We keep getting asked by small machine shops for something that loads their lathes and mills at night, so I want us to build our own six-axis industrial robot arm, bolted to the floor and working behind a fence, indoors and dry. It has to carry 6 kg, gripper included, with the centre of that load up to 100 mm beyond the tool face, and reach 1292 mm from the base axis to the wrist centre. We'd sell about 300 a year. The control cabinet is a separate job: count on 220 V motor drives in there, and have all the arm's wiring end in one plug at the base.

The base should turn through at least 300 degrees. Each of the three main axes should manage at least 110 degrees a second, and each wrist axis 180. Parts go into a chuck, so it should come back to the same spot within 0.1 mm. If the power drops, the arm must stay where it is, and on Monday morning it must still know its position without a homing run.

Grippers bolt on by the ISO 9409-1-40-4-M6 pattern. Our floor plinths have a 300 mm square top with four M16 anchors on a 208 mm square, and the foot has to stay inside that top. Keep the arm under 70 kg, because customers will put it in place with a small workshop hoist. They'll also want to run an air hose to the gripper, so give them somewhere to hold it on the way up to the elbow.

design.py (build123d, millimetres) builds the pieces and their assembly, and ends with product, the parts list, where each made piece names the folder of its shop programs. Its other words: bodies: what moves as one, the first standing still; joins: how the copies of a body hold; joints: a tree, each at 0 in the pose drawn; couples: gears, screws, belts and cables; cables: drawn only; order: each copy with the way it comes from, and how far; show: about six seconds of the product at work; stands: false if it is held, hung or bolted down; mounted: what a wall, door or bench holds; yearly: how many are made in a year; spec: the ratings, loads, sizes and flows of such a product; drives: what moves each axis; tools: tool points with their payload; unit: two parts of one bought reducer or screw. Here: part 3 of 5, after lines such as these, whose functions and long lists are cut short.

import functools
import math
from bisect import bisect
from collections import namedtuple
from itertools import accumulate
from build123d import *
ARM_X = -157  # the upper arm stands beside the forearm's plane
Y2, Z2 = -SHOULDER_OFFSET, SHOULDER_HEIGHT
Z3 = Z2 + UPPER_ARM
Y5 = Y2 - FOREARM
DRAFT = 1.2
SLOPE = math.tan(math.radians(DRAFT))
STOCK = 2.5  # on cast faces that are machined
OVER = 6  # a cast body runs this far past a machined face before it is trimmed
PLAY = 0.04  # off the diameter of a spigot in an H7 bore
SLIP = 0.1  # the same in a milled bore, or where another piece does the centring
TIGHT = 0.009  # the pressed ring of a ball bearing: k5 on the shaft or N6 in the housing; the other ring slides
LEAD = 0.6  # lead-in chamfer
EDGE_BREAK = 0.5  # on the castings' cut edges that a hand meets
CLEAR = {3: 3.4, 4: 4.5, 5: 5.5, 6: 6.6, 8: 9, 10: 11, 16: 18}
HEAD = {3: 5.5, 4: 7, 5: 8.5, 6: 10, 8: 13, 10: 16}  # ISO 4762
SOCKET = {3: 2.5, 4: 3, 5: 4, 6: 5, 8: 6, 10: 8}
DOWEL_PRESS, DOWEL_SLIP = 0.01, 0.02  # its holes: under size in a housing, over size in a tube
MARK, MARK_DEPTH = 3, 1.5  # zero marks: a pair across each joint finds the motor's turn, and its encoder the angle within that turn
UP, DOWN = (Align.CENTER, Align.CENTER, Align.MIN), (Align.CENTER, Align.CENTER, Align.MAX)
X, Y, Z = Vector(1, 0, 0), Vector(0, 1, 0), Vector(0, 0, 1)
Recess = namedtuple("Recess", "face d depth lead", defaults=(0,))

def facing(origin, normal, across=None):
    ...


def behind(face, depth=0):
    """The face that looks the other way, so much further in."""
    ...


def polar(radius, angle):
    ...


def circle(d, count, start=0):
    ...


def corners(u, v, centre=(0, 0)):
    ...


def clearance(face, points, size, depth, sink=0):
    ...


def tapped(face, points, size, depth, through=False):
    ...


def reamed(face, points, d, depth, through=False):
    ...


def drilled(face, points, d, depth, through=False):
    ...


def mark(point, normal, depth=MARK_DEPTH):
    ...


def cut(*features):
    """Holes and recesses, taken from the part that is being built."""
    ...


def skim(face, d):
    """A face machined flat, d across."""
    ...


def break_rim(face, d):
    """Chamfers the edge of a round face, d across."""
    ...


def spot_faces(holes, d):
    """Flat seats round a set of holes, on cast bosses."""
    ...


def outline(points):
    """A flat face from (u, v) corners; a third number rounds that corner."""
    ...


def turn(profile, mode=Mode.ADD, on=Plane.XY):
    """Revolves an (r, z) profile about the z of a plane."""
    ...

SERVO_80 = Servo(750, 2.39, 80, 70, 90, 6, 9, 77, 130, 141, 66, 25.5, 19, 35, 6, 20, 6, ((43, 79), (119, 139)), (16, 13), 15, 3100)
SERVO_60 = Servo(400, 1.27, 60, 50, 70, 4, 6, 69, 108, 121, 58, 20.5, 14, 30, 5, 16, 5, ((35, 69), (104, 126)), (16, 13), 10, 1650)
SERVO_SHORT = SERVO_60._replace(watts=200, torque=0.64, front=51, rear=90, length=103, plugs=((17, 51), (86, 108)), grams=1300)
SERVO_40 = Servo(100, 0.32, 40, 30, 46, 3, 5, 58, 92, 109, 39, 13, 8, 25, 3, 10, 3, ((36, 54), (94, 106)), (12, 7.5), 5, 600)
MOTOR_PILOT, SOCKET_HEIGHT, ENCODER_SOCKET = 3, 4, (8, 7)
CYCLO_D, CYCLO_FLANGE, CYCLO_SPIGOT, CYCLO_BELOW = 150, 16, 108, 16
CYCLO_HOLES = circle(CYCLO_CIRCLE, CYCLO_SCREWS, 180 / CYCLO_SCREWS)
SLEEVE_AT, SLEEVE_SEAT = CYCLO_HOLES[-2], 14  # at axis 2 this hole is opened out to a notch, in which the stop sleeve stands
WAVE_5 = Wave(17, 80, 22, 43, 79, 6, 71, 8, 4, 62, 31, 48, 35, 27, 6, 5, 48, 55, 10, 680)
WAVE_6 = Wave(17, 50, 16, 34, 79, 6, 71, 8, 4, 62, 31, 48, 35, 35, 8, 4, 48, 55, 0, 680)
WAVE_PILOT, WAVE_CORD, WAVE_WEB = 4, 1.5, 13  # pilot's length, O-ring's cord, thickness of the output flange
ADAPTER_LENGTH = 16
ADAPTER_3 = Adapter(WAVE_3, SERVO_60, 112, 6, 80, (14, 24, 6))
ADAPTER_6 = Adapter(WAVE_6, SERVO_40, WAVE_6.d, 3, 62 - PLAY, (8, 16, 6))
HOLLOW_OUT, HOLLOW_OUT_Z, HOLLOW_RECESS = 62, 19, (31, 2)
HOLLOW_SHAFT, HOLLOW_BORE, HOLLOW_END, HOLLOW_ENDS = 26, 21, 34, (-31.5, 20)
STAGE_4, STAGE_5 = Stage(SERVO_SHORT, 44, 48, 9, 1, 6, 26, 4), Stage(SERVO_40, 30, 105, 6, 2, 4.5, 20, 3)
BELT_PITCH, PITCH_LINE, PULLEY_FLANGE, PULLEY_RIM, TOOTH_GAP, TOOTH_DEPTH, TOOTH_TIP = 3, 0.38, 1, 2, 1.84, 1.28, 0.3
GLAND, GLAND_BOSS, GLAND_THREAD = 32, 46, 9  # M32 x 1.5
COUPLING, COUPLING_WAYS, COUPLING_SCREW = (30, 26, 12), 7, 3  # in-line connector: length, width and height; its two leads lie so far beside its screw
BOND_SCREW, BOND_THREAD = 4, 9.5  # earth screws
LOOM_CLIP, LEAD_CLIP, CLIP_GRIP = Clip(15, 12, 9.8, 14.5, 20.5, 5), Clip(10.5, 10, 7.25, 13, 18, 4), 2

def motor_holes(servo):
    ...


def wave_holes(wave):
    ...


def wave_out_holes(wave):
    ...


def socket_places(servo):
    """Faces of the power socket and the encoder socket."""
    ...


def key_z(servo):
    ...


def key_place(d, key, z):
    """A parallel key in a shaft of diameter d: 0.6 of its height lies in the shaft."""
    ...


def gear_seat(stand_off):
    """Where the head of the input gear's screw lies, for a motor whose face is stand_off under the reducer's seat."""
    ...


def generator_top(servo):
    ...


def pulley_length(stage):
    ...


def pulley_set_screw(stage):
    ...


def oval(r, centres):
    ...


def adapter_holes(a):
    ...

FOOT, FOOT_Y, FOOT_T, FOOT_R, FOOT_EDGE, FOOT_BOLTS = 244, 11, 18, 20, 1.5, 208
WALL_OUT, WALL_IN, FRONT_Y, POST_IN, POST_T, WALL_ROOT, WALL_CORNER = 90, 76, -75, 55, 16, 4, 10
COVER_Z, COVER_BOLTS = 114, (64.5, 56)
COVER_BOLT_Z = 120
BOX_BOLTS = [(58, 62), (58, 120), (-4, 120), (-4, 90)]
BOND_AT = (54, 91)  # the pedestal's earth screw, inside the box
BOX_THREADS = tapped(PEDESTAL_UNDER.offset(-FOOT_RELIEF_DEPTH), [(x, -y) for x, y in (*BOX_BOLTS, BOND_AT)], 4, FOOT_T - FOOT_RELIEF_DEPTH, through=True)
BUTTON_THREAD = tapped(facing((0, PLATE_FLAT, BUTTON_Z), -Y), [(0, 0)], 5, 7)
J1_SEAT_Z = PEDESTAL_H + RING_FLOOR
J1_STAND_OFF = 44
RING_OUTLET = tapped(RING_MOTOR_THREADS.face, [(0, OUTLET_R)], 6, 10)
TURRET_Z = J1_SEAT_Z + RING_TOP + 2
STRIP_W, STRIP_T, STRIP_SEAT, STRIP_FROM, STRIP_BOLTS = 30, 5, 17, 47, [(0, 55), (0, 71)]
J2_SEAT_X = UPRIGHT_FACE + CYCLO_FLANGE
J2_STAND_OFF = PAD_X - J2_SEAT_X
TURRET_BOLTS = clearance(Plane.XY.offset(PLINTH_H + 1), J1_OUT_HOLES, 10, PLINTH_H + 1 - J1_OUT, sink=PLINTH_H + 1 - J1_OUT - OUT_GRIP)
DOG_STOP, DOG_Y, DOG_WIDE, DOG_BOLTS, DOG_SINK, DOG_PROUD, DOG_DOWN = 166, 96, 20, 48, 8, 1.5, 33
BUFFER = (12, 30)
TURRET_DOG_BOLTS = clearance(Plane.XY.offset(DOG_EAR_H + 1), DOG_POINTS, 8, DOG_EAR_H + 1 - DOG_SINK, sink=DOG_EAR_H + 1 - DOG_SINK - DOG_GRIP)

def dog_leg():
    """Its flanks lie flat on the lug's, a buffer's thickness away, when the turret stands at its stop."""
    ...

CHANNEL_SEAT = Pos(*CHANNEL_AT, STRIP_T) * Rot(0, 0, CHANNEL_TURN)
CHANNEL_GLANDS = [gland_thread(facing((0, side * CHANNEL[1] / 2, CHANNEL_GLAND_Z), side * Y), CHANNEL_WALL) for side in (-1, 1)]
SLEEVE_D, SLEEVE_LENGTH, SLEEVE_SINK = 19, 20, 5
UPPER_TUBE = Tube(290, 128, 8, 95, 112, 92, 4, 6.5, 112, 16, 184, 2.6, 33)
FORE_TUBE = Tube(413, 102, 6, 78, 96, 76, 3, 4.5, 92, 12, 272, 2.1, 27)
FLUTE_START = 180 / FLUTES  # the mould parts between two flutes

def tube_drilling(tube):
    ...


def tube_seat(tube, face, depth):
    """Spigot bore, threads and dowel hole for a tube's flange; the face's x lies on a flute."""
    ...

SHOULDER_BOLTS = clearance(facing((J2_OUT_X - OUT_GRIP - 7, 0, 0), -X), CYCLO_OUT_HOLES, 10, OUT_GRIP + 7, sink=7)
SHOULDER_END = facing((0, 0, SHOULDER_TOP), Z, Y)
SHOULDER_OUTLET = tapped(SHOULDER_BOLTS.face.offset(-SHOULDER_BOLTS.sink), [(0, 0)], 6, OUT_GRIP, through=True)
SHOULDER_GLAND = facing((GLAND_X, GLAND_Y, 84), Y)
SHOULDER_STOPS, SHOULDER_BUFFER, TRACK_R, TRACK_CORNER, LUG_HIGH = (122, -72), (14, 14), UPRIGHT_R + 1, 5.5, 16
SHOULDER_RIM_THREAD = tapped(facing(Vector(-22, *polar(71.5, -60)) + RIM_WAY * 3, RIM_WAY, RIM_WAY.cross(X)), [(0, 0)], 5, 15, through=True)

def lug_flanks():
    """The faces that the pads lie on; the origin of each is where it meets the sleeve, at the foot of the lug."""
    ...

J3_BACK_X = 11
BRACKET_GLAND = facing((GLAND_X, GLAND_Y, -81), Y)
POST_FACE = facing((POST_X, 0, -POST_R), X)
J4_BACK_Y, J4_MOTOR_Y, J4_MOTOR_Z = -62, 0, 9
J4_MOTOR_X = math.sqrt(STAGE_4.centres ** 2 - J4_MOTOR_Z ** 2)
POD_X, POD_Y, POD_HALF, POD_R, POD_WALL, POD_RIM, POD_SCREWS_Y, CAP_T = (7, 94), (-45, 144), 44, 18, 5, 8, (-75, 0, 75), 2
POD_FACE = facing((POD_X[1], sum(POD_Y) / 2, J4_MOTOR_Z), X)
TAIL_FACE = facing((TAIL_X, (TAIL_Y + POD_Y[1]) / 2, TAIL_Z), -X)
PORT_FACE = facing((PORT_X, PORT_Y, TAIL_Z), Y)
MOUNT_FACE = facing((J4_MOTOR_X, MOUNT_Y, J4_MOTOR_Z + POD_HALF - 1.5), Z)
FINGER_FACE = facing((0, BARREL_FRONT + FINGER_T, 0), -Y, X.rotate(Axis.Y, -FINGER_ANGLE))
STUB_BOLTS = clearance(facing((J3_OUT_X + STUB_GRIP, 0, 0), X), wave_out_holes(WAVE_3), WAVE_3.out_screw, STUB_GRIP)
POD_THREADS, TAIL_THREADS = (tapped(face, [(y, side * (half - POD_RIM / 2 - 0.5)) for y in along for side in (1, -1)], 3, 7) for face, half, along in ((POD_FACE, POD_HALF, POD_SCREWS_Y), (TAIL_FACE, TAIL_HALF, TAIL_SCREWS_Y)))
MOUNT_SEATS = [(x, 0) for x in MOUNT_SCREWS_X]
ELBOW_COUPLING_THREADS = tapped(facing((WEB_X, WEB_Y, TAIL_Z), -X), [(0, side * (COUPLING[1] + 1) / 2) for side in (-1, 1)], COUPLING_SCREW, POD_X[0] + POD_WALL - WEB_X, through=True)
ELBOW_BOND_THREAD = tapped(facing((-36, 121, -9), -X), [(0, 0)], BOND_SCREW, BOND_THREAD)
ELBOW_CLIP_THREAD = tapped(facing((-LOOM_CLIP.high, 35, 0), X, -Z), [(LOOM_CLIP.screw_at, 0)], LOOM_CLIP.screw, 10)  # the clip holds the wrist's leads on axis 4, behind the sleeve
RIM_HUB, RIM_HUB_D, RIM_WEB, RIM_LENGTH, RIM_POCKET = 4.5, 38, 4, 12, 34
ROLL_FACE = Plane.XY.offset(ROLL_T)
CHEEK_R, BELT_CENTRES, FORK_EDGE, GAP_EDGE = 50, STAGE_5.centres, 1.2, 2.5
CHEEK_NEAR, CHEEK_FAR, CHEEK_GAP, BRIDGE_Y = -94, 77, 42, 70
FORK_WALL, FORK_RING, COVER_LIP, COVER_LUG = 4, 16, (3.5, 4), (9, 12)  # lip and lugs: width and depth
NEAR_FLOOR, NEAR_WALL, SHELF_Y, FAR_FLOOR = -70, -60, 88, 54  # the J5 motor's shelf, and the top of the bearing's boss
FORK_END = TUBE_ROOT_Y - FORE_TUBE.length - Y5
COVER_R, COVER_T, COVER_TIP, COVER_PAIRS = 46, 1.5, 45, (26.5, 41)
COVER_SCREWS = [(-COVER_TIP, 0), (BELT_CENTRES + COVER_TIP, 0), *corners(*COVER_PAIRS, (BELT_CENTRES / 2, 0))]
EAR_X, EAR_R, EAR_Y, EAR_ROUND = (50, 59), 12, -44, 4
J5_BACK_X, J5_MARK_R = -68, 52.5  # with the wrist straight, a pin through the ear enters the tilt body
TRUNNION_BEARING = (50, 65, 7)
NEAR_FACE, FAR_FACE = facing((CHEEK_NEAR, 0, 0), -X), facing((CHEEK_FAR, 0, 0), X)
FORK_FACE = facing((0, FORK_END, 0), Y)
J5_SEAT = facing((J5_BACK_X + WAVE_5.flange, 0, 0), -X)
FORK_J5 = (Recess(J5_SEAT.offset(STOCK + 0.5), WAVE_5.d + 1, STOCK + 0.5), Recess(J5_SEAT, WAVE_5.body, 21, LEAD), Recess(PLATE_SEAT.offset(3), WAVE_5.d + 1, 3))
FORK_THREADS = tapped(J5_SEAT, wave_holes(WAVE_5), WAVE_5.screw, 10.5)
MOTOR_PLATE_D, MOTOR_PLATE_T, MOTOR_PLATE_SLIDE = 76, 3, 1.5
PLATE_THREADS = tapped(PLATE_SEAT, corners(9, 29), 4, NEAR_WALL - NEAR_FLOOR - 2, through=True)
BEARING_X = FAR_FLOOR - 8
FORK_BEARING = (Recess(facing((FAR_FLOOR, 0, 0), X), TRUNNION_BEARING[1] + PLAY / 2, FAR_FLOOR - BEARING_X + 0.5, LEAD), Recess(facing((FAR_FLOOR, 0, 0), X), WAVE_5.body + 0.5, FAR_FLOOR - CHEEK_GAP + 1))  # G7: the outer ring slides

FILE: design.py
NEAR_THREADS, FAR_THREADS = tapped(NEAR_FACE, COVER_SCREWS, 4, 8), tapped(FAR_FACE, COVER_SCREWS, 4, 8)
EAR_HOLE = drilled(facing((EAR_X[1], 0, 0), X), [(-J5_MARK_R, 0)], MARK, EAR_X[1] - EAR_X[0], through=True)
# The tube's spigot squeezes a rubber disc against a ledge in the fork; the disc grips the wrist's leads where their twist ends
LEAD_DISC_T, LEAD_DISC_SQUEEZE = 4, 0.6
LEAD_DISC_GRIP, LEAD_DISC_LEAST = 0.5, 2.9  # its holes are so much smaller than the leads, down to the least that the laser cuts
FORK_TUBE_SEAT = (Recess(FORK_FACE, FORE_TUBE.spigot, FORE_TUBE.spigot_length + LEAD_DISC_T - LEAD_DISC_SQUEEZE, LEAD), *tube_seat(FORE_TUBE, FORK_FACE, 11.5)[1:])
FORK_LEADS_X, FORK_LEADS_Z = 60.5, -22  # the J6 leads run from their coupling, past a clip, into a loop round axis 5
FORK_CLIP_THREAD = tapped(facing((FORK_LEADS_X, 60, FORK_LEADS_Z), X, Z), [(LEAD_CLIP.screw_at, 0)], LEAD_CLIP.screw, 8)
FORK_COUPLING_THREAD = tapped(facing((FORK_LEADS_X, 103, FORK_LEADS_Z), X), [(0, 0)], COUPLING_SCREW, 10, through=True)
FORK_BOND_THREAD = tapped(facing((59, 58, 22), X), [(0, 0)], BOND_SCREW, BOND_THREAD)
FORK_BOND_SEAT = spot_faces(FORK_BOND_THREAD, 14)[0]


def cheek_outline(r):
    return oval(r, BELT_CENTRES)


def fork_gap(wall=0):
    half, back = CHEEK_GAP + wall, BRIDGE_Y + wall
    return outline([(-half, -70), (half, -70), (half, back, 6 + wall), (-half, back, 6 + wall)])


@functools.cache
def fork_body():
    with BuildPart() as body:
        extrude(Plane.YZ.offset(CHEEK_NEAR - OVER) * cheek_outline(CHEEK_R), CHEEK_FAR - CHEEK_NEAR + 2 * OVER, dir=X)
        extrude(fork_gap(), CHEEK_R + 1, both=True, taper=-DRAFT, mode=Mode.SUBTRACT)
        fillet(body.edges(Select.NEW), GAP_EDGE)
        r = FORE_TUBE.flange_d / 2
        turn([(0, OVER), (r, OVER), (r, -20), (r - 4, -45), (0, -45)], on=FORK_FACE)
        with BuildPart():
            with Locations(facing((EAR_X[0], EAR_Y, 0), X)):
                Cone(EAR_R, EAR_R - 1, EAR_X[1] - EAR_X[0], align=UP)
            fillet(edges().sort_by(Axis.X)[-1], EAR_ROUND)
    return body.part


@functools.cache
def fork_room():
    """The hollow that leaves a thin shell, with metal round each seat and thread."""
    r, wide, ring = CHEEK_R - FORK_WALL, CHEEK_FAR - CHEEK_NEAR, FORE_TUBE.flange_d / 2 - FORK_WALL - 1
    with BuildSketch() as lugs:
        for p in map(Vector, COVER_SCREWS):
            middle = Vector(min(max(p.X, 0), BELT_CENTRES), 0)
            SlotCenterPoint(middle + (p - middle).normalized() * CHEEK_R, p, COVER_LUG[0])
    shelf = outline([(SHELF_Y, 22), (SHELF_Y, CHEEK_R), (FORK_END, CHEEK_R), (FORK_END, -CHEEK_R), (SHELF_Y, -CHEEK_R), (SHELF_Y, -22), (BELT_CENTRES + 31, -22, 5), (BELT_CENTRES + 31, 22, 5)])
    with BuildPart() as room:
        extrude(Plane.YZ.offset(CHEEK_NEAR + COVER_LIP[1]) * cheek_outline(r), wide - 2 * COVER_LIP[1], dir=X)
        fillet(room.edges().filter_by(Plane.YZ), 2)
        extrude(fork_gap(FORK_WALL), CHEEK_R + 1, both=True, taper=-DRAFT, mode=Mode.SUBTRACT)
        fillet(room.edges(Select.NEW), 2)
        for face in (NEAR_FACE, FAR_FACE):
            extrude(face * cheek_outline(r - COVER_LIP[0]), OVER, both=True)
            extrude(face.offset(-COVER_LUG[1]) * lugs.sketch, COVER_LUG[1] + 2 * OVER, dir=face.z_dir, mode=Mode.SUBTRACT)
        extrude(Plane.YZ.offset(NEAR_FLOOR) * shelf, NEAR_WALL - NEAR_FLOOR, dir=X, mode=Mode.SUBTRACT)
        with Locations(J5_SEAT.offset(STOCK)):
            Cone(WAVE_5.d / 2 + 3.5, WAVE_5.d / 2 - 0.5, 20, align=DOWN, mode=Mode.SUBTRACT)
            with Locations((15, 0)):
                Box(2 * CHEEK_R, 2 * CHEEK_R, 20, align=(Align.MAX, Align.CENTER, Align.MAX), mode=Mode.SUBTRACT)
        with Locations(FORK_BEARING[0].face):
            Cone(TRUNNION_BEARING[1] / 2 + 6.5, TRUNNION_BEARING[1] / 2 + 4.5, 10, align=DOWN, mode=Mode.SUBTRACT)
        with Locations(FORK_CLIP_THREAD.face), Locations(*FORK_CLIP_THREAD.points):
            Cone(7, 5, 17, align=DOWN, mode=Mode.SUBTRACT)
        with Locations(FORK_BOND_THREAD.face.offset(STOCK)):
            Cone(8, 6, 18, align=DOWN, mode=Mode.SUBTRACT)
        with BuildSketch(FORK_COUPLING_THREAD.face):
            SlotCenterPoint((0, -15), (0, 0), 12)
        extrude(amount=-FORK_COUPLING_THREAD.depth, mode=Mode.SUBTRACT)
        with Locations(facing((NEAR_FLOOR, 0, 0), X)):
            Cylinder(27.5, FAR_FLOOR - NEAR_FLOOR + 2, align=UP)
        turn([(0, 35), (FORE_TUBE.spigot / 2 - 3, 35), (FORE_TUBE.spigot / 2 - 3, -FORK_RING), (ring, -FORK_RING, 2), (ring, -20), (ring - 3, -45), (0, -45)], on=FORK_FACE)
    return room.part


def make_wrist_fork():
    with BuildPart() as fork:
        add(fork_body())
        cut(skim(NEAR_FACE, 330), skim(FAR_FACE, 330), skim(FORK_FACE, FORE_TUBE.flange_d + 4))
        chamfer([e for f in (fork.faces().sort_by(Axis.X)[0], fork.faces().sort_by(Axis.X)[-1]) for e in f.edges()], FORK_EDGE)
        add(fork_room(), mode=Mode.SUBTRACT)
        cut(*FORK_J5, FORK_THREADS, PLATE_THREADS, *FORK_BEARING, NEAR_THREADS, FAR_THREADS, FORK_CLIP_THREAD, FORK_COUPLING_THREAD, FORK_BOND_SEAT, FORK_BOND_THREAD, EAR_HOLE, *FORK_TUBE_SEAT)
        break_rim(FORK_FACE, FORE_TUBE.flange_d)
    return fork.part


COVER_HOLES = clearance(Plane.XY.offset(COVER_T), COVER_SCREWS, 4, COVER_T)


def make_wrist_cover():
    with BuildPart() as cover:
        with BuildSketch():
            add(cheek_outline(COVER_R))
            with Locations(*COVER_SCREWS[:2]):
                Circle(4)
        extrude(amount=COVER_T)
        cut(COVER_HOLES)
    return cover.part


# ---------------------------------------------------------------- J5 belt stage, in the reducer's coordinates
# The cap's bearing is pressed on the shaft and slides in the cap; the tail bearing is pressed into the tilt body, and the shaft slides in it.
SMALL_BEARING, TAIL_BEARING = (8, 16, 5), (6, 13, 5)
INPUT_D, INPUT_COLLAR, INPUT_COLLAR_D = SMALL_BEARING[0], (10, 20), 10.5
CAP_FLANGE, CAP_BEARING_Z, CAP_LENGTH, END_FLOAT = 6, -9.5, 10.5, 0.2
PULLEY_Z = -CAP_LENGTH - 0.5
INPUT_KEYS = (2.5, PULLEY_Z - pulley_length(STAGE_5) / 2)
INPUT_ENDS = (PULLEY_Z - pulley_length(STAGE_5) - 0.5, WAVE_5.out_z + TAIL_BEARING[2])
INPUT_SEATS = [(INPUT_D - PLAY / 2, INPUT_ENDS[0], CAP_BEARING_Z), (INPUT_D + TIGHT, CAP_BEARING_Z, INPUT_COLLAR[0]), (TAIL_BEARING[0] - PLAY / 4, WAVE_5.out_z - END_FLOAT, INPUT_ENDS[1])]  # ground: diameter, from, to
INPUT_SEAT = SMALL_BEARING[1] / 2 + PLAY / 8
CAP_PROFILE = [(WAVE_5.pilot / 2, 0, 0.5), (WAVE_5.d / 2, 0, 0.4), (WAVE_5.d / 2, -CAP_FLANGE, 0.5), (WAVE_5.pilot / 2 + 4, -CAP_FLANGE), (WAVE_5.pilot / 2 + 4, -CAP_LENGTH, LEAD), (SMALL_BEARING[1] / 2 - 1, -CAP_LENGTH),
               (SMALL_BEARING[1] / 2 - 1, CAP_BEARING_Z), (INPUT_SEAT, CAP_BEARING_Z), (INPUT_SEAT, -WAVE_PILOT - 0.5, 0.3), (WAVE_5.pilot / 2, -WAVE_PILOT - 0.5)]
CAP_HOLES = clearance(behind(Plane.XY, CAP_FLANGE), wave_holes(WAVE_5), WAVE_5.screw, CAP_FLANGE)
MOTOR_PLATE_THREADS = tapped(Plane.XY.offset(MOTOR_PLATE_T), motor_holes(SERVO_40), SERVO_40.screw, MOTOR_PLATE_T, through=True)


def input_profile(grind=0):
    """grind: what turning leaves on the three seats, of which the first two are then one."""
    pulley, bearing, tail = (INPUT_SEATS[k][0] / 2 + grind for k in (1 if grind else 0, 1, 2))
    (low, high), shoulder = INPUT_ENDS, INPUT_SEATS[2][1]
    step = [] if grind else [(pulley, CAP_BEARING_Z), (bearing, CAP_BEARING_Z)]
    return [(0, low), (pulley, low, 0.5), *step, (bearing, INPUT_COLLAR[0]), (INPUT_COLLAR_D / 2, INPUT_COLLAR[0]), (INPUT_COLLAR_D / 2, INPUT_COLLAR[1]),
            (INPUT_D / 2, INPUT_COLLAR[1]), (INPUT_D / 2, shoulder), (tail, shoulder), (tail, high, 0.5), (0, high)]


def make_input_shaft():
    with BuildPart() as shaft:
        turn(input_profile())
        with BuildSketch(*[key_place(INPUT_D, SERVO_40.key, z) for z in INPUT_KEYS]):
            SlotOverall(SERVO_40.key_length, SERVO_40.key)
        extrude(amount=SERVO_40.key, mode=Mode.SUBTRACT)
    return shaft.part


def make_bearing_cap():
    with BuildPart() as cap:
        turn(CAP_PROFILE)
        cut(CAP_HOLES)
    return cap.part


def make_motor_plate():
    with BuildPart() as plate:
        with BuildSketch():
            Circle(MOTOR_PLATE_D / 2)
            Circle(SERVO_40.pilot / 2 + 0.15, mode=Mode.SUBTRACT)
            with Locations(*PLATE_THREADS.points):  # the plate slides to tighten the belt
                SlotCenterToCenter(2 * MOTOR_PLATE_SLIDE, CLEAR[4], mode=Mode.SUBTRACT)
        extrude(amount=MOTOR_PLATE_T)
        cut(MOTOR_PLATE_THREADS)
    return plate.part


def make_bearing_ring(size, inner):
    bore, outside, wide = size[0] / 2, size[1] / 2, size[2]
    third = (outside - bore) * 0.325
    with BuildPart() as ring:
        a, b = (bore, bore + third) if inner else (bore + third + 0.2, outside)
        turn([(a, 0, 0.3), (b, 0, 0.3), (b, wide, 0.3), (a, wide, 0.3)])
    return ring.part


# ---------------------------------------------------------------- tilt body, trunnion and tool flange (origin: the wrist centre)
TILT, TILT_R, TILT_TOP, TILT_DOWN, TILT_WALL, TILT_EDGE = 80, 14, 51, 86, 4.5, 1.2
TILT_NEAR, TILT_FAR, TILT_RING, TILT_GRIP = -24, 30.5, 13, 7  # inner faces of the two bosses, the end ring, and what lies under the screws' heads
J5_OUT_X = J5_BACK_X + WAVE_5.out_z
TRUNNION_X, TRUNNION_BORE, TRUNNION_CIRCLE, TRUNNION_FLOAT = TILT / 2 - 2, 26, 43, 0.2  # its nose floats, so that it centres on its bearing before its screws are tightened
LEAD_INSERT, INSERT_X, INSERT_WAYS, PIGTAIL = 8, 42, 3.5, 5  # a slit rubber insert in the trunnion grips the J6 motor's two leads, so far beside the axis
LEAD_INSERT_D = TRUNNION_BORE + 1  # its free size: the bore squeezes it, and so closes it on the leads
TILT_END = facing((0, 0, -TILT_DOWN), -Z)
TILT_SIDE_NEAR, TILT_SIDE_FAR = facing((-TILT / 2 - 1, 0, 0), -X), facing((TILT / 2 + 1, 0, 0), X)
TILT_MOUTH = Recess(TILT_END, ADAPTER_6.hub + PLAY, TILT_RING + 2, LEAD)
TILT_THREADS = tapped(TILT_END, wave_holes(WAVE_6), WAVE_6.screw, 8.5)
TILT_J5 = (Recess(TILT_SIDE_NEAR, WAVE_5.body + 3, J5_OUT_X - 1.5 + TILT / 2 + 1), Recess(facing((J5_OUT_X - 1.5, 0, 0), -X), WAVE_5.out, 1.5, 0.4))
TILT_TRUNNION = (Recess(TILT_SIDE_FAR.offset(-1), TRUNNION_BEARING[0], TILT / 2 - TRUNNION_X, LEAD), Recess(TILT_SIDE_FAR, 38, TILT / 2 + 2 - TILT_FAR))
TILT_BOLT_SEAT = Recess(facing((TILT_NEAR + 1, 0, 0), X), 37, TILT_NEAR + 1 - J5_OUT_X - TILT_GRIP)
TILT_BOLTS = clearance(facing((J5_OUT_X + TILT_GRIP, 0, 0), X), wave_out_holes(WAVE_5), WAVE_5.out_screw, TILT_GRIP)
TILT_BEARING = (Recess(facing((J5_OUT_X, 0, 0), -X), TAIL_BEARING[1] - TIGHT, TAIL_BEARING[2], 0.3), drilled(facing((J5_OUT_X, 0, 0), -X), [(0, 0)], TAIL_BEARING[1] - 2, TILT_NEAR - J5_OUT_X, through=True))
TRUNNION_THREADS = tapped(facing((TRUNNION_X, 0, 0), X), circle(TRUNNION_CIRCLE, 4, 45), 3, TRUNNION_X - TILT_FAR, through=True)

TILT_MARKS = (mark((0, -TILT / 2, 6 - TILT_DOWN), -Y, 3), mark((TILT / 2, 0, -J5_MARK_R), X, 2))  # for axis 6, whose notch meets it at -45 degrees; for axis 5
TILT_FLAT, TILT_FLAT_DEPTH = (40, 15), 1  # low on the reducer's side
TILT_FLAT_FACE = facing((-TILT / 2, 0, -TILT_DOWN), -X, -Y)
J6_DOWEL, J6_DOWEL_LENGTH, J6_DOWEL_PROUD = 3, 8, 2.5  # clocks the J6 adapter, and with it the motor's plugs
TILT_DOWEL = reamed(TILT_END, [(0, -WAVE_6.circle / 2)], J6_DOWEL - DOWEL_PRESS, J6_DOWEL_LENGTH - J6_DOWEL_PROUD)
ADAPTER_DOWEL = reamed(behind(Plane.XY, ADAPTER_6.flange), [(-WAVE_6.circle / 2, 0)], J6_DOWEL + DOWEL_SLIP, ADAPTER_6.flange, through=True)
TRUNNION_LENGTH = BEARING_X + TRUNNION_BEARING[2] + 3 - TRUNNION_X
TRUNNION_NOSE, TRUNNION_SEAT = TRUNNION_BEARING[0] / 2 - TRUNNION_FLOAT, (TRUNNION_BEARING[0] + TIGHT) / 2
TRUNNION_SHOULDER, TRUNNION_LIP = 27, 29  # the shoulder bears on the inner ring; the lip stands 0.5 clear of the outer ring, and shuts it in
TRUNNION_PROFILE = [(TRUNNION_BORE / 2, 0, 1.5), (TRUNNION_NOSE, 0, 0.4), (TRUNNION_NOSE, BEARING_X - TRUNNION_X - 1), (TRUNNION_SEAT, BEARING_X - TRUNNION_X - 0.5), (TRUNNION_SEAT, TRUNNION_LENGTH - 3),
                    (TRUNNION_SHOULDER, TRUNNION_LENGTH - 3), (TRUNNION_SHOULDER, TRUNNION_LENGTH - 2.5), (TRUNNION_LIP, TRUNNION_LENGTH - 2.5), (TRUNNION_LIP, TRUNNION_LENGTH, 0.4), (TRUNNION_BORE / 2, TRUNNION_LENGTH, 2)]
TRUNNION_HOLES = clearance(Plane.XY.offset(TRUNNION_LENGTH), TRUNNION_THREADS.points, 3, TRUNNION_LENGTH)
# Tool flange with the holes and recess of ISO 9409-1-40-4-M6, in a rim 5 wider than the standard's; its origin is the J6 reducer's output face.
TOOL_D, TOOL_T, TOOL_RECESS = 55, 9.5, (25, 6)
TOOL_FACE = Plane.XY.offset(TOOL_T)
TOOL_PROFILE = [(6, 0), (WAVE_6.out / 2, 0), (WAVE_6.out / 2, -1.5, 0.4), (TOOL_D / 2, -1.5, 0.3), (TOOL_D / 2, TOOL_T, 0.5), (TOOL_RECESS[0] / 2, TOOL_T, 0.4), (TOOL_RECESS[0] / 2, TOOL_T - TOOL_RECESS[1]), (6, TOOL_T - TOOL_RECESS[1])]
TOOL_BOLTS = clearance(TOOL_FACE, wave_out_holes(WAVE_6), WAVE_6.out_screw, TOOL_T, sink=4.5)
TOOL_THREADS = tapped(TOOL_FACE, circle(40, 4, 45), 6, TOOL_T, through=True)
TOOL_NOTCH = drilled(TOOL_FACE, [polar(TOOL_D / 2, 45)], 5, TOOL_T + 1.5, through=True)  # zero mark in the rim
TOOL_DOWEL = reamed(TOOL_FACE, circle(40, 1), 6, TOOL_T, through=True)


@functools.cache
def tilt_room():
    inner = TILT - 2 * TILT_WALL
    with BuildPart() as room:
        with BuildSketch(Plane.XY.offset(TILT_RING - TILT_DOWN)):
            RectangleRounded(inner, inner, TILT_R - TILT_WALL)
        extrude(amount=TILT_DOWN - TILT_RING + TILT_TOP - TILT_WALL)
        fillet(room.edges().group_by(Axis.Z)[-1], 4)
        fillet(room.edges().group_by(Axis.Z)[0], 2)
        with Locations(facing((TILT_NEAR, 0, 0), -X)):
            Cone(31, 37, 12, align=UP, mode=Mode.SUBTRACT)
        with Locations(facing((TILT_FAR, 0, 0), X)):
            Cone(28, 32, 6, align=UP, mode=Mode.SUBTRACT)
        with Locations(facing((TILT_FAR - 2, 0, 0), X)):
            Cylinder(16, 40, align=UP)
        with Locations(TILT_END.offset(35)):
            Cylinder(TILT_MOUTH.d / 2 - 3, 55, align=DOWN)
    return room.part


def tilt_outline():
    half, fall = TILT / 2, TILT / 2 * SLOPE
    return outline([(half, 0), (half - fall, half, TILT_R), (fall - half, half, TILT_R), (-half, 0), (fall - half, -half, TILT_R), (half - fall, -half, TILT_R)])


@functools.cache
def tilt_blank():
    """Sides and top lean in from y = 0, where the mould parts."""
    fall = TILT / 2 * SLOPE
    with BuildPart() as blank:
        extrude(Pos(0, 0, -TILT_DOWN - OVER) * tilt_outline(), TILT_DOWN + TILT_TOP + OVER + fall)
        chamfer(blank.edges().group_by(Axis.Z)[-1], TILT_EDGE + fall)
        for side in (1, -1):
            split(bisect_by=facing((0, 0, TILT_TOP), Vector(0, side * SLOPE, 1)), keep=Keep.BOTTOM)
    return blank.part


def tilt_flat():
    wide, high = TILT_FLAT
    return outline([(*p, 3) for p in corners(wide / 2, (high + OVER) / 2, (0, (high - OVER) / 2))])


def make_tilt_body():
    with BuildPart() as body:
        add(tilt_blank())
        cut(skim(TILT_END, 2 * TILT))
        chamfer(body.edges().group_by(Axis.Z)[0], EDGE_BREAK)
        add(tilt_room(), mode=Mode.SUBTRACT)
        extrude(TILT_FLAT_FACE * tilt_flat(), TILT_FLAT_DEPTH, both=True, mode=Mode.SUBTRACT)
        cut(TILT_MOUTH, TILT_THREADS, TILT_DOWEL, *TILT_J5, *TILT_TRUNNION, TILT_BOLT_SEAT, TILT_BOLTS, *TILT_BEARING, TRUNNION_THREADS, *TILT_MARKS)
    return body.part


def make_trunnion():
    with BuildPart() as trunnion:
        turn(TRUNNION_PROFILE)
        cut(TRUNNION_HOLES)
    return trunnion.part


def make_lead_insert():
    r = LEAD_INSERT_D / 2
    with BuildPart() as insert:
        turn([(0, 0), (r, 0, 1), (r, LEAD_INSERT, 1), (0, LEAD_INSERT)])
        with GridLocations(0, 2 * INSERT_WAYS, 1, 2):
            Hole(PIGTAIL / 2)
    return insert.part


def make_lead_disc():
    with BuildPart() as disc:
        with BuildSketch():
            Circle(FORE_TUBE.spigot / 2 - 2 * SLIP)
            for lead in WRIST_LEADS:
                with Locations(lead.in_disc):
                    Circle(max(lead.d - LEAD_DISC_GRIP, LEAD_DISC_LEAST) / 2, mode=Mode.SUBTRACT)
        extrude(amount=LEAD_DISC_T)
    return disc.part


def make_tool_flange():
    with BuildPart() as flange:
        turn(TOOL_PROFILE)
        cut(TOOL_BOLTS, TOOL_THREADS, TOOL_DOWEL, TOOL_NOTCH)
    return flange.part


# ---------------------------------------------------------------- folded sheet
# A flap hangs on its parent's edge at a point, leaves it in a direction and is bent up by its angle; its own panel starts at v = 0.
Panel = namedtuple("Panel", "face flaps")
Flap = namedtuple("Flap", "at way width angle panel")
SHEET_T, BEND_R = 1.5, 1.5
BEND = SHEET_T + BEND_R  # what a square bend takes from an outside size
CLINCH = {3: (4.2, 6.3, 1.5), 4: (5.4, 7.9, 2)}  # self-clinching nuts: shank, body, height


def panel(edge, holes=(), windows=(), flaps=()):
    with BuildSketch(mode=Mode.PRIVATE) as blank:
        add(outline(edge))
        for points, d in holes:
            with Locations(*points):
                Circle(d / 2, mode=Mode.SUBTRACT)
        for window in windows:
            add(outline(window), mode=Mode.SUBTRACT)
    return Panel(blank.face(), flaps)


def flap_root(flap):
    return Pos(*flap.at) * Rot(0, 0, flap.way - 90)


def fold(sheet, place=Location()):
    """Adds a panel, its bends and the panels beyond them."""
    extrude(place * sheet.face, SHEET_T, dir=Plane(place).z_dir)
    for flap in sheet.flaps:
        root, pivot = place * flap_root(flap), BEND if flap.angle > 0 else -BEND_R
        edge = root * (Plane.XZ * outline(corners(flap.width / 2, SHEET_T / 2, (0, SHEET_T / 2))))
        revolve(edge, Axis(Plane(root).offset(pivot).origin, Plane(root).x_dir * math.copysign(1, flap.angle)), abs(flap.angle))
        fold(flap.panel, root * Pos(0, 0, pivot) * Rot(flap.angle, 0, 0) * Pos(0, 0, -pivot))


def make_folded(sheet):
    with BuildPart() as piece:
        fold(sheet)
    return piece.part


def relieved(u, v, centre=(0, 0)):
    """A floor whose corners are cut back, so that the bends end clear of each other."""
    return [(centre[0] + a, centre[1] + b) for a, b in ((u, v - 1), (u - 1, v), (1 - u, v), (-u, v - 1), (-u, 1 - v), (1 - u, -v), (u - 1, -v), (u, 1 - v))]


# Pedestal cover: a flat pyramid; its origin is the middle of the outer face.
HOOD_TOP, HOOD_ANGLE, HOOD_DEPTH, HOOD_HALF = (25, 48), 55, 44, 72


def pedestal_cover_sheet():
    sin, cos = math.sin(math.radians(HOOD_ANGLE)), math.cos(math.radians(HOOD_ANGLE))
    slant = (HOOD_DEPTH - (BEND + BEND_R) * (1 - cos)) / sin
    root, spread = HOOD_TOP[0] + (BEND + BEND_R) * sin + slant * cos, slant * cos + 0.8
    half, wide, notch = HOOD_TOP[1] + spread, HOOD_HALF - root, CLEAR[5] / 2

    def wall(base, flaps=()):
        return panel([(-base - 0.8, 0), (base + 0.8, 0), (base + spread, slant), (-base - spread, slant)], flaps=flaps)

    def foot(side):
        spots = [(side * (COVER_BOLT_Z - COVER_Z + v), COVER_BOLTS[0] - root) for v in (COVER_BOLTS[1], -COVER_BOLTS[1])]
        return panel([(-half, 0), (half, 0), (half, wide, 1.5), (-half, wide, 1.5)], [(spots, CLEAR[5])], [corners(notch, wide / 2, (u, v + wide / 2)) for u, v in spots])

    sides = [Flap((s * HOOD_TOP[0], 0), 90 - 90 * s, 2 * HOOD_TOP[1] - 2, HOOD_ANGLE, wall(HOOD_TOP[1], [Flap((0, slant), 90, 2 * half, -HOOD_ANGLE, foot(s))])) for s in (1, -1)]
    ends = [Flap((0, s * HOOD_TOP[1]), 90 * s, 2 * HOOD_TOP[0] - 2, HOOD_ANGLE, wall(HOOD_TOP[0])) for s in (1, -1)]
    return panel(relieved(*HOOD_TOP), flaps=sides + ends)


def make_pedestal_cover():
    return make_folded(pedestal_cover_sheet())


# Connector box and its lid: the box's origin is axis 1 on the foot, the lid's is axis 1 on its top face, upside down.
BOX_HALF, BOX_FRONT, BOX_REAR, BOX_H = 67, 8, 143, 68.5
BOX_Y, BOX_LENGTH = (BOX_FRONT + BOX_REAR) / 2, BOX_REAR - BOX_FRONT
MOTOR_NOTCH, NOTCH_SILL, MOTOR_GAP = 43, 21, 1.5  # the J1 motor hangs into the box, and the lid follows its outline
GROMMET, GROMMET_Y = (10, 7, 14, 2), 48.5  # for that motor's power cable: hole, bore, flange and the flange's thickness; it sits in a keyhole, and stays on the cable when the lid is drawn off
LID_GAP, LID_SKIRT, LID_Z = 0.2, 12, FOOT_T + BOX_H + SHEET_T
LID_SCREW_Y, LID_SCREW_DOWN = (18, 117), 8
BOX_GLAND_AT = (78, 36.5)  # on the far side wall, (y, height)
EARTH_AT, BLANK_AT, BLANK_HOLE = (96, 47), (64, 47), 12  # on the side wall, (y, height)
SOCKET_Z, SOCKET_WINDOW, SOCKET_BOLTS = 34, (41, 17.5), (51.5, 16)  # panel cut-out of a size 16B bulkhead housing
BOARD, BOARD_T, BOARD_R, BOARD_AT, BOARD_HOLES, STANDOFF = (42, 64), 1.6, 2, (-40, 90), corners(17, 28), 8
BOARD_SOCKETS = [(15, 7.5 * (k - 2.5)) for k in range(6)]
STANDOFFS = [(BOARD_AT[0] + x, BOARD_AT[1] + y) for x, y in BOARD_HOLES]


def connector_box_sheet():
    u, v, high = BOX_HALF - BEND, BOX_LENGTH / 2 - BEND, BOX_H - BEND

    def side(s):
        holes = [([(s * (BOX_Y - y), high + SHEET_T - LID_SCREW_DOWN) for y in LID_SCREW_Y], CLINCH[3][0])]
        if s < 0:
            holes += [([(y - BOX_Y, z - BEND)], d) for (y, z), d in ((EARTH_AT, CLEAR[6]), (BLANK_AT, BLANK_HOLE))]
        else:
            holes += [([(BOX_Y - BOX_GLAND_AT[0], BOX_GLAND_AT[1] - BEND)], GLAND + 2 * SLIP)]
        return Flap((s * u, BOX_Y), 90 - 90 * s, 2 * v - 2, 90, panel(corners(v + BEND_R - LID_GAP, high / 2 - 0.5, (0, high / 2 - 0.5)), holes))

    middle, sill = (0, SOCKET_Z - BEND), NOTCH_SILL - BEND
    rear = panel([(-BOX_HALF, 0), (BOX_HALF, 0), (BOX_HALF, high, 2), (-BOX_HALF, high, 2)], [(corners(*SOCKET_BOLTS, middle), CLINCH[4][0])], [[(*p, 2) for p in corners(*SOCKET_WINDOW, middle)]])
    front = panel([(-BOX_HALF, 0), (BOX_HALF, 0), (BOX_HALF, high, 2), (MOTOR_NOTCH, high), (MOTOR_NOTCH, sill, 3), (-MOTOR_NOTCH, sill, 3), (-MOTOR_NOTCH, high), (-BOX_HALF, high, 2)])
    return panel(relieved(u, v, (0, BOX_Y)), [([*BOX_BOLTS, BOND_AT], CLEAR[4]), (STANDOFFS, CLINCH[3][0])],
                 flaps=[side(1), side(-1), Flap((0, BOX_Y + v), 90, 2 * u - 2, 90, rear), Flap((0, BOX_Y - v), -90, 2 * u - 2, 90, front)])


def make_connector_box():
    return make_folded(connector_box_sheet())


def box_lid_sheet():
    u, half, deep = BOX_HALF + LID_GAP - BEND_R, BOX_LENGTH / 2, LID_SKIRT - BEND
    skirts = [Flap((s * u, BOX_Y), 90 - 90 * s, BOX_LENGTH, 90, panel([(-half, 0), (half, 0), (half, deep, 1.5), (-half, deep, 1.5)], [([(s * (BOX_Y - y), LID_SCREW_DOWN - BEND) for y in LID_SCREW_Y], CLEAR[3])])) for s in (1, -1)]
    wide, narrow = SERVO_80.frame / 2 + MOTOR_GAP, SERVO_80.notch + MOTOR_GAP
    notch = [(wide, BOX_FRONT), (wide, narrow, 1.5), (narrow, narrow, 5), (narrow, wide, 1.5)]
    top = [(u, BOX_REAR), (-u, BOX_REAR), (-u, BOX_FRONT), *[(-x, *rest) for x, *rest in notch], *notch[::-1], (u, BOX_FRONT)]
    return panel(top, [([(0, GROMMET_Y)], GROMMET[0])], [corners(GROMMET[0] / 2 - 0.5, GROMMET[0] / 2, (0, GROMMET_Y - GROMMET[0] / 2))], skirts)


def make_box_lid():
    return make_folded(box_lid_sheet())


def make_battery_board():
    with BuildPart() as board:
        with BuildSketch():
            RectangleRounded(*BOARD, BOARD_R)
            with Locations(*BOARD_HOLES):
                Circle(1.6, mode=Mode.SUBTRACT)
            with Locations((6, 23.2), (-6, -23.2)):  # the cell holder's pegs
                Circle(1.3, mode=Mode.SUBTRACT)
        extrude(amount=BOARD_T)
    return board.part


# ---------------------------------------------------------------- bought fittings and fasteners
SOCKET_FLANGE, SOCKET_BODY, SOCKET_INSERT, SOCKET_LEVER = (113, 43.5, 5), (93.5, 43.5, 29), (78, 34, 15), (9, 22, 42)
SOCKET_HOLES = clearance(Plane.XY.offset(SOCKET_FLANGE[2]), corners(*SOCKET_BOLTS), 4, SOCKET_FLANGE[2])
GLAND_STOP, LOCKNUT, ANGLE_R, ANGLE_D = 8, (41, 7), 36, 38  # the conduit goes in as far as the stop; the angle gland's bend, and its body
ANGLE_MOUTH = facing((0, ANGLE_R - GLAND_STOP, GLAND_STOP + ANGLE_R), Y)
MOUNT_WASHER, EARTH_WASHER, BOND_WASHER = (5.3, 15, 1), (6.4, 11, 0.7), (4.3, 8, 0.5)
EARTH_STUD, NIPPLE_THREAD, NIPPLE_BODY = 14, 5.5, 20
TERMINAL_T, TERMINAL_BARREL = 0.8, (12, 0, 14)  # the mouth of its barrel
BOND_PALM, BOND_TUBE, BOND_MOUTH = (8, 1.6), (4.2, 7), 14  # width and thickness; diameter and length; from the screw


def hexagon(across, low, high, mode=Mode.ADD):
    extrude(Pos(0, 0, low) * outline(circle(across / math.cos(math.pi / 6), 6)), high - low, dir=Z, mode=mode)


def make_connector():
    """Bulkhead housing with its insert and two locking levers; it seats on z = 0."""
    with BuildPart() as socket:
        for size, r in ((SOCKET_FLANGE, 4), (SOCKET_BODY, 5)):
            with BuildSketch():
                RectangleRounded(*size[:2], r)
            extrude(amount=size[2])
        with Locations((0, 0, SOCKET_FLANGE[2])):
            Box(SOCKET_BODY[0] - 7, SOCKET_BODY[1] - 7, SOCKET_BODY[2], align=UP, mode=Mode.SUBTRACT)
        Box(*SOCKET_INSERT, align=DOWN)
        Box(*SOCKET_INSERT[:2], SOCKET_BODY[2] - 3, align=UP)
        with Locations((0, 0, SOCKET_BODY[2] - 3)), GridLocations(6, 5, 12, 6):
            Box(2.4, 2.4, 6, align=DOWN, mode=Mode.SUBTRACT)
        with Locations((0, 0, 12)), GridLocations(SOCKET_BODY[0] + SOCKET_LEVER[0] - 1, 0, 2, 1):
            Box(SOCKET_LEVER[0] + 1, SOCKET_LEVER[1], SOCKET_LEVER[2] - 12, align=UP)
        cut(SOCKET_HOLES)
    return socket.part


def gland_foot(size):
    turn([(size.throat / 2, -GLAND_THREAD), (GLAND / 2, -GLAND_THREAD, 0.7), (GLAND / 2, 0), (size.throat / 2, 0)])
    hexagon(size.across, 0, GLAND_STOP)
    Hole(size.throat / 2)


def gland_socket(size, on=Plane.XY):
    r = size.across / 2 - 1
    turn([(size.d / 2, GLAND_STOP), (r, GLAND_STOP), (r, size.high, 1.5), (size.d / 2, size.high)], on=on)
    with BuildSketch(on.offset(GLAND_STOP + 2), mode=Mode.PRIVATE) as grip:
        RegularPolygon(size.across / 2, 6, major_radius=False)
        Circle(r - 1, mode=Mode.SUBTRACT)
    extrude(grip.sketch, 13)


def make_gland(size):
    with BuildPart() as gland:
        gland_foot(size)
        gland_socket(size)
    return gland.part


def make_angle_gland(size):
    with BuildPart() as gland:
        gland_foot(size)
        with BuildSketch(Plane.XY.offset(GLAND_STOP)):
            Circle(ANGLE_D / 2)
            Circle(size.throat / 2, mode=Mode.SUBTRACT)
        revolve(axis=Axis((0, ANGLE_R, GLAND_STOP), -X), revolution_arc=90)
        gland_socket(size, ANGLE_MOUTH)
    return gland.part


def make_nut(size, across, high):
    with BuildPart() as nut:
        hexagon(across, 0, high)
        turn([(size / 2, 0), (across / 2, 0), (0.6 * across, 0.06 * across), (0.6 * across, high - 0.06 * across), (across / 2, high), (size / 2, high)], Mode.INTERSECT)
    return nut.part


def make_earth_post():
    with BuildPart() as post:
        turn([(0, -EARTH_STUD), (3, -EARTH_STUD, 0.6), (3, 0), (6, 0), (6, 4, 1), (4.5, 4), (4.5, 14), (6.5, 16), (6.5, 29, 2), (2, 29), (2, 12), (0, 12)])
    return post.part


def make_washer(size, teeth=0):
    with BuildPart() as washer:
        Cylinder(size[1] / 2, size[2], align=UP)
        Hole(size[0] / 2)
        if teeth:
            with PolarLocations(size[1] / 2, teeth):
                Box((size[1] - size[0]) / 2, 0.4, 2 * size[1], mode=Mode.SUBTRACT)
    return washer.part


def make_bond_terminal():
    (wide, thick), (tube, long) = BOND_PALM, BOND_TUBE
    with BuildPart() as terminal:
        Cylinder(wide / 2, thick, align=UP)
        Box(BOND_MOUTH - long + 1, tube - 1, thick, align=(Align.MIN, Align.CENTER, Align.MIN))
        Hole(BOND_WASHER[0] / 2)
        with Locations(facing((BOND_MOUTH, 0, tube / 2), X)):
            Cylinder(tube / 2, long, align=DOWN)
            Cylinder(1.5, long - 1.5, align=DOWN, mode=Mode.SUBTRACT)
    return terminal.part


def make_coupling():
    """Plug and receptacle, mated; the screw passes through the receptacle."""
    long, wide, high = COUPLING
    with BuildPart() as coupling:
        Box(long, wide, high, align=UP)
        chamfer(coupling.edges().filter_by(Axis.X), 1)
        with Locations((long / 5, 0, high)):
            Box(0.6, wide, 1.2, mode=Mode.SUBTRACT)
        Hole(CLEAR[COUPLING_SCREW] / 2)
    return coupling.part


def make_grommet():
    hole, bore, flange, thick = GROMMET
    with BuildPart() as grommet:
        turn([(bore / 2, thick, 0.4), (flange / 2, thick, 0.8), (flange / 2, 0), (hole / 2, 0), (hole / 2, -SHEET_T), (flange / 2, -SHEET_T), (flange / 2, -SHEET_T - thick, 0.8), (bore / 2, -SHEET_T - thick, 0.4)])
    return grommet.part


def make_ring_terminal():
    with BuildPart() as terminal:
        Cylinder(6, TERMINAL_T, align=UP)
        Box(TERMINAL_BARREL[0], 4, TERMINAL_T, align=(Align.MIN, Align.CENTER, Align.MIN))
        Hole(3.2)
        with Locations(TERMINAL_BARREL):
            Cylinder(2.5, TERMINAL_BARREL[2], align=DOWN)
            Hole(1.6, 8)
    return terminal.part


def make_hole_plug():
    r = BLANK_HOLE / 2
    with BuildPart() as plug:
        turn([(0, 1.5), (7.75, 1.2, 0.4), (7.75, 0), (r - 0.05, 0), (r - 0.05, -SHEET_T), (r + 0.3, -SHEET_T - 0.4), (r - 0.55, -9.5), (r - 1.1, -9.5), (r - 1.1, 0), (0, 0)])
        with Locations((0, 0, -0.8)), PolarLocations(r, 4):
            Box(r, 1.5, 10, align=DOWN, mode=Mode.SUBTRACT)
    return plug.part


def make_grease_nipple():
    with BuildPart() as nipple:
        head = [(r, NIPPLE_BODY + z) for r, z in ((3, 0), (2.45, 1.4), (2.45, 2.8), (3.25, 3.8), (3.25, 4.9), (1.6, 7.5), (0, 7.5), (0, 0), (1.25, 0))]
        hexagon(8, 0, NIPPLE_BODY)
        Hole(1.25)
        turn([(1.25, -NIPPLE_THREAD), (3, -NIPPLE_THREAD, 0.6), *head])
    return nipple.part


def make_p_clip(size):
    """The bundle runs along y; the screw stands at +x."""
    half = size.wide / 2
    with BuildPart() as clip:
        with Locations((0, 0, size.high)):
            Cylinder(size.high, size.wide, rotation=(90, 0, 0))
        extrude(outline([(0, -half), (size.leg, -half, 0.8 * half), (size.leg, half, 0.8 * half), (0, half)]), CLIP_GRIP)
        with Locations((0, 0, size.high)):
            Cylinder(size.d / 2, size.wide, rotation=(90, 0, 0), mode=Mode.SUBTRACT)
        cut(drilled(Plane.XY.offset(CLIP_GRIP), [(size.screw_at, 0)], size.screw + 0.3, CLIP_GRIP, through=True))
    return clip.part


@functools.cache
def make_screw(standard, size, length):
    r, tip = size / 2, (size / 2, -length, 0.12 * size)
    profile, top, key = {
        "ISO4762": ([tip, (r, 0), (HEAD[size] / 2, 0), (HEAD[size] / 2, size, 0.08 * size), (0, size)], size, SOCKET[size]),
        "ISO7380": ([tip, (r, 0), (0.95 * size, 0), (0.95 * size, 0.08 * size), (0.76 * size, 0.35 * size), (0.4 * size, 0.55 * size), (0, 0.55 * size)], 0.55 * size, 0.63 * size),
        "ISO10642": ([tip, (r, -0.62 * size), (1.12 * size, 0), (0, 0)], 0, 0.6 * size),
        "ISO4026": ([tip, (r, 0), (0, 0)], 0, 0.5 * size)}[standard]
    with BuildPart() as screw:
        turn([(0, -length), *profile])
        hexagon(key, top - 0.5 * size, top, Mode.SUBTRACT)
    return screw.part


def make_dowel(d, length):
    with BuildPart() as pin:
        turn([(0, 0), (d / 2, 0, d / 10), (d / 2, length, d / 10), (0, length)])
    return pin.part


def make_clinch_nut(size):
    shank, body, high = CLINCH[size]
    with BuildPart() as nut:
        turn([(size / 2, -0.9), (shank / 2, -0.9), (shank / 2, 0), (body / 2, 0), (body / 2, high), (size / 2, high)])
    return nut.part


def make_standoff():
    with BuildPart() as standoff:
        Cylinder(CLINCH[3][0] / 2, STANDOFF, align=UP)
        Hole(1.5)
    return standoff.part


# ---------------------------------------------------------------- places
def at(origin, normal, across=None):
    return facing(origin, normal, across).location


def flipped(z):
    return behind(Plane.XY, -z).location


def spots(place, holes, lift=0):
    """Where the heads of a set of screws bear: on the holes' face, or so far above it."""
    return [place * holes.face.offset(lift - holes.sink).location * Pos(*p) for p in holes.points]


J1, TURRET = Pos(0, 0, J1_SEAT_Z), Pos(0, 0, TURRET_Z)
J1_CARRIER, J1_INPUT = J1 * Rot(0, 0, 90), J1 * Rot(0, 0, 180)
J2 = at((J2_SEAT_X, Y2, Z2), -X, -Y)
SHOULDER, BRACKET, ELBOW, WRIST = Pos(ARM_X, Y2, Z2), Pos(ARM_X, Y2, Z3), Pos(0, Y2, Z3), Pos(0, Y5, Z3)
UPPER = SHOULDER * SHOULDER_END.location * Pos(0, 0, UPPER_TUBE.length / 2) * Rot(0, 0, -FLUTE_START)
J3, J4 = at((ARM_X + J3_BACK_X, Y2, Z3), X), at((0, Y2 + J4_BACK_Y, Z3), -Y)
ROLL = J4 * Pos(0, 0, HOLLOW_OUT_Z)
FORE = ROLL * ROLL_FACE.location * Pos(0, 0, FORE_TUBE.length / 2) * Rot(0, 0, -FLUTE_START)
J5, J6 = at((J5_BACK_X, Y5, Z3), X), at((0, Y5, Z3 - TILT_DOWN - ADAPTER_6.flange), -Z, -Y)
TRUNNION, TOOL = at((TRUNNION_X, Y5, Z3), X), J6 * Pos(0, 0, WAVE_6.out_z)
TRUNNION_RINGS, CAP_RINGS, TAIL_RINGS = at((BEARING_X, Y5, Z3), X), J5 * Pos(0, 0, CAP_BEARING_Z), J5 * Pos(0, 0, WAVE_5.out_z)
M1, M2 = J1_INPUT * Pos(0, 0, -J1_STAND_OFF), J2 * Pos(0, 0, -J2_STAND_OFF)
M3, M6 = (unit * Pos(0, 0, -ADAPTER_LENGTH) for unit in (J3, J6))
M4 = ELBOW * at((J4_MOTOR_X, J4_MOTOR_Y, J4_MOTOR_Z), -Y, Z)
M5 = at((NEAR_FLOOR + 2, Y5 + BELT_CENTRES, Z3), -X, -Z)
MOTORS = {1: (M1, SERVO_80), 2: (M2, SERVO_80), 3: (M3, SERVO_60), 4: (M4, SERVO_SHORT), 5: (M5, SERVO_40), 6: (M6, SERVO_40)}
PULLEYS = [J5 * flipped(PULLEY_Z), M5 * Pos(0, 0, -PULLEY_Z)]
BELT = J5 * Pos(0, 0, PULLEY_Z - (STAGE_5.hub + pulley_length(STAGE_5)) / 2)
J4_PULLEY, MOTOR_PULLEY = J4 * flipped(HOLLOW_ENDS[0]), M4 * Pos(0, 0, SERVO_SHORT.shaft_length - pulley_length(STAGE_4))
J4_BELT = at((J4_PULLEY * Pos(0, 0, (PULLEY_FLANGE + RIM_LENGTH) / 2)).position, Y, Vector(J4_MOTOR_X, 0, J4_MOTOR_Z))
MOUNT, MOUNT_SPOTS = M4 * Rot(0, 0, -90), [ELBOW * MOUNT_FACE.location * Pos(*p) for p in MOUNT_SEATS]
TAIL_CAP, POD_COVER, FINGER, ELBOW_CLIP = (ELBOW * face.location for face in (TAIL_FACE, POD_FACE, FINGER_FACE, ELBOW_CLIP_THREAD.face))
FLOOR_PLATE = BOX_THREADS.face.location
STRIP = TURRET * Pos(0, 0, STRIP_SEAT)
WING, POST = STRIP * CHANNEL_SEAT, BRACKET * POST_FACE.location
SHOULDER_PADS = [SHOULDER * Pos(SHOULDER_BUFFER[1] / 2 + 1, 0, 0) * flank.location for flank in lug_flanks()]
FORK_CLIP, LEAD_DISC = WRIST * FORK_CLIP_THREAD.face.location, WRIST * behind(FORK_FACE, FORK_TUBE_SEAT[0].depth - LEAD_DISC_T).location
STOP_SLEEVE = J2 * Pos(*SLEEVE_AT, CYCLO_FLANGE)
BOX, LID = Pos(0, 0, FOOT_T), Pos(0, 0, LID_Z) * Rot(0, 180, 0)
CONNECTOR = at((0, BOX_REAR, FOOT_T + SOCKET_Z), Y)
EARTH, BLANK = (at((-BOX_HALF, y, FOOT_T + z), -X) for y, z in (EARTH_AT, BLANK_AT))
TERMINAL = EARTH * flipped(-SHEET_T - EARTH_WASHER[2])
BATTERY = BOX * Pos(*BOARD_AT, STANDOFF)
HOOD = at((0, FRONT_Y - HOOD_DEPTH - SHEET_T, COVER_Z), Y)
BOX_GLAND = at((BOX_HALF, BOX_GLAND_AT[0], FOOT_T + BOX_GLAND_AT[1]), X)
ANGLE_GLANDS = [BOX_GLAND, WING * CHANNEL_GLANDS[1].face.location * Rot(0, 0, 180)]  # both look up
LOOM_GLANDS = [WING * CHANNEL_GLANDS[0].face.location, SHOULDER * SHOULDER_GLAND.location]
GLANDS = [BRACKET * BRACKET_GLAND.location, ELBOW * PORT_FACE.location]
COUPLINGS = [*spots(ELBOW, ELBOW_COUPLING_THREADS), *spots(WRIST, FORK_COUPLING_THREAD)]  # for J5 and J6 in the elbow, for J6 in the fork
BONDS = [BOX * Pos(*BOND_AT, SHEET_T), *spots(ELBOW, ELBOW_BOND_THREAD), *spots(WRIST, FORK_BOND_THREAD)]
BOND_TURNS = [(100, 210), (270, 180), (0,)]  # of the terminals on each earth screw
BOND_TERMINALS = [bond * Pos(0, 0, BOND_WASHER[2] + k * BOND_PALM[1]) * Rot(0, 0, angle) for bond, angles in zip(BONDS, BOND_TURNS) for k, angle in enumerate(angles)]
BUTTON = spots(Location(), BUTTON_THREAD)[0]


def lid_spots(x):
    return [at((side * x, y, LID_Z - LID_SCREW_DOWN), side * X) for side in (1, -1) for y in LID_SCREW_Y]


def key_spot(joint):
    motor, servo = MOTORS[joint]
    return motor * key_place(servo.shaft, servo.key, key_z(servo)).location


def buffer_spot(side):
    """On a flank of the dog's leg."""
    inner, outer = (Vector(side * x, y) for x, y in dog_leg()[:2])
    run = (outer - inner).normalized()
    return TURRET * at(inner + run * (BUFFER[0] / 2 + 0.5) - Z * (DOG_DOWN - BUFFER[1] / 2 - 0.5), run.cross(Z) * side, run)

def plug_spot(joint, k):
    """k: 0 the power plug, 1 the encoder's."""
    motor, servo = MOTORS[joint]
    return motor * socket_places(servo)[k].location


def ring_spot(unit, cord):
    return unit * Pos(0, 0, 0.4 * cord)


def adapter_seal_spot(unit):
    return unit * Pos(0, 0, MOTOR_PILOT + 0.5 - ADAPTER_LENGTH)


def motor_screws(joint):
    motor, servo = MOTORS[joint]
    return [motor * Pos(*p) * flipped(-servo.flange) for p in motor_holes(servo)]


def dowel_spots(place, tube):
    return [p for holes in tube_drilling(tube)[1::2] for p in spots(place, holes, -tube.flange)]


def tube_screws(place, tube, end):
    return [p * flipped(-tube.flange) for p in spots(place, tube_drilling(tube)[2 * end])]


def gear_screw(unit, stand_off):
    return "ISO4762", 6, gear_seat(stand_off) + stand_off - SERVO_80.shaft_length + 12, [unit * Pos(0, 0, gear_seat(stand_off))]


BRIGHT = ("Pedestal cover screw", "Near cover screw", "Far cover screw", "J6 reducer screw", "Connector screw", "Button screw")
SCREWS = {  # standard, size, length, places
    "J1 gear screw": gear_screw(J1, J1_STAND_OFF),
    "J1 motor screw": ("ISO4762", 6, 20, motor_screws(1)),
    "J1 outlet plug": ("ISO4026", 6, 8, spots(J1, RING_OUTLET)),
    "J1 reducer screw": ("ISO4762", 6, 30, [J1 * Pos(*p, CYCLO_FLANGE) for p in CYCLO_HOLES]),
    "J1 stop screw": ("ISO4762", 8, 20, spots(TURRET, TURRET_DOG_BOLTS)),
    "Turret screw": ("ISO4762", 10, 30, spots(TURRET, TURRET_BOLTS)),
    "J2 gear screw": gear_screw(J2, J2_STAND_OFF),
    "J2 motor screw": ("ISO4762", 6, 20, motor_screws(2)),
    "J2 outlet plug": ("ISO4026", 6, 8, spots(SHOULDER, SHOULDER_OUTLET)),
    "J2 reducer screw": ("ISO4762", 6, 25, [J2 * Pos(*p, CYCLO_FLANGE) for p in CYCLO_HOLES if p != SLEEVE_AT]),
    "Stop sleeve screw": ("ISO4762", 6, 50, [STOP_SLEEVE * Pos(0, 0, SLEEVE_LENGTH - SLEEVE_SINK)]),
    "Shoulder screw": ("ISO4762", 10, 30, spots(SHOULDER, SHOULDER_BOLTS)),
    "Blanking screw": ("ISO4026", 5, 10, spots(SHOULDER, SHOULDER_RIM_THREAD)),
    "Upper tube foot screw": ("ISO4762", 5, 16, tube_screws(UPPER, UPPER_TUBE, 1)),
    "Upper tube head screw": ("ISO4762", 5, 16, tube_screws(UPPER, UPPER_TUBE, 0)),
    "J3 generator screw": ("ISO4762", 5, 12, [J3 * Pos(0, 0, generator_top(SERVO_60))]),
    "J3 motor screw": ("ISO4762", 4, 12, motor_screws(3)),
    "J3 reducer screw": ("ISO4762", 5, 25, spots(J3, adapter_holes(ADAPTER_3)[0])),
    "Elbow screw": ("ISO4762", 8, 30, spots(ELBOW, STUB_BOLTS)),
    "Elbow cap screw": ("ISO7380", 3, 8, spots(ELBOW, TAIL_THREADS, CAP_T)),
    "Pod cover screw": ("ISO7380", 3, 8, spots(ELBOW, POD_THREADS, CAP_T)),
    "Elbow coupling screw": ("ISO4762", COUPLING_SCREW, 20, spots(ELBOW, ELBOW_COUPLING_THREADS, COUPLING[2])),
    "Fork coupling screw": ("ISO4762", COUPLING_SCREW, 20, [COUPLINGS[2] * Pos(0, 0, COUPLING[2])]),
    "Bond screw": ("ISO4762", BOND_SCREW, 10, [BOND_TERMINALS[k] * Pos(0, 0, BOND_PALM[1]) for k in (1, 3, 4)]),
    "J4 set screw": ("ISO4026", STAGE_4.set_screw, 6, spots(MOTOR_PULLEY, pulley_set_screw(STAGE_4))),
    "J4 motor screw": ("ISO4762", 4, 12, motor_screws(4)),
    "J4 adapter screw": ("ISO4762", 5, 16, [spot * Pos(0, 0, MOUNT_WASHER[2]) for spot in MOUNT_SPOTS]),
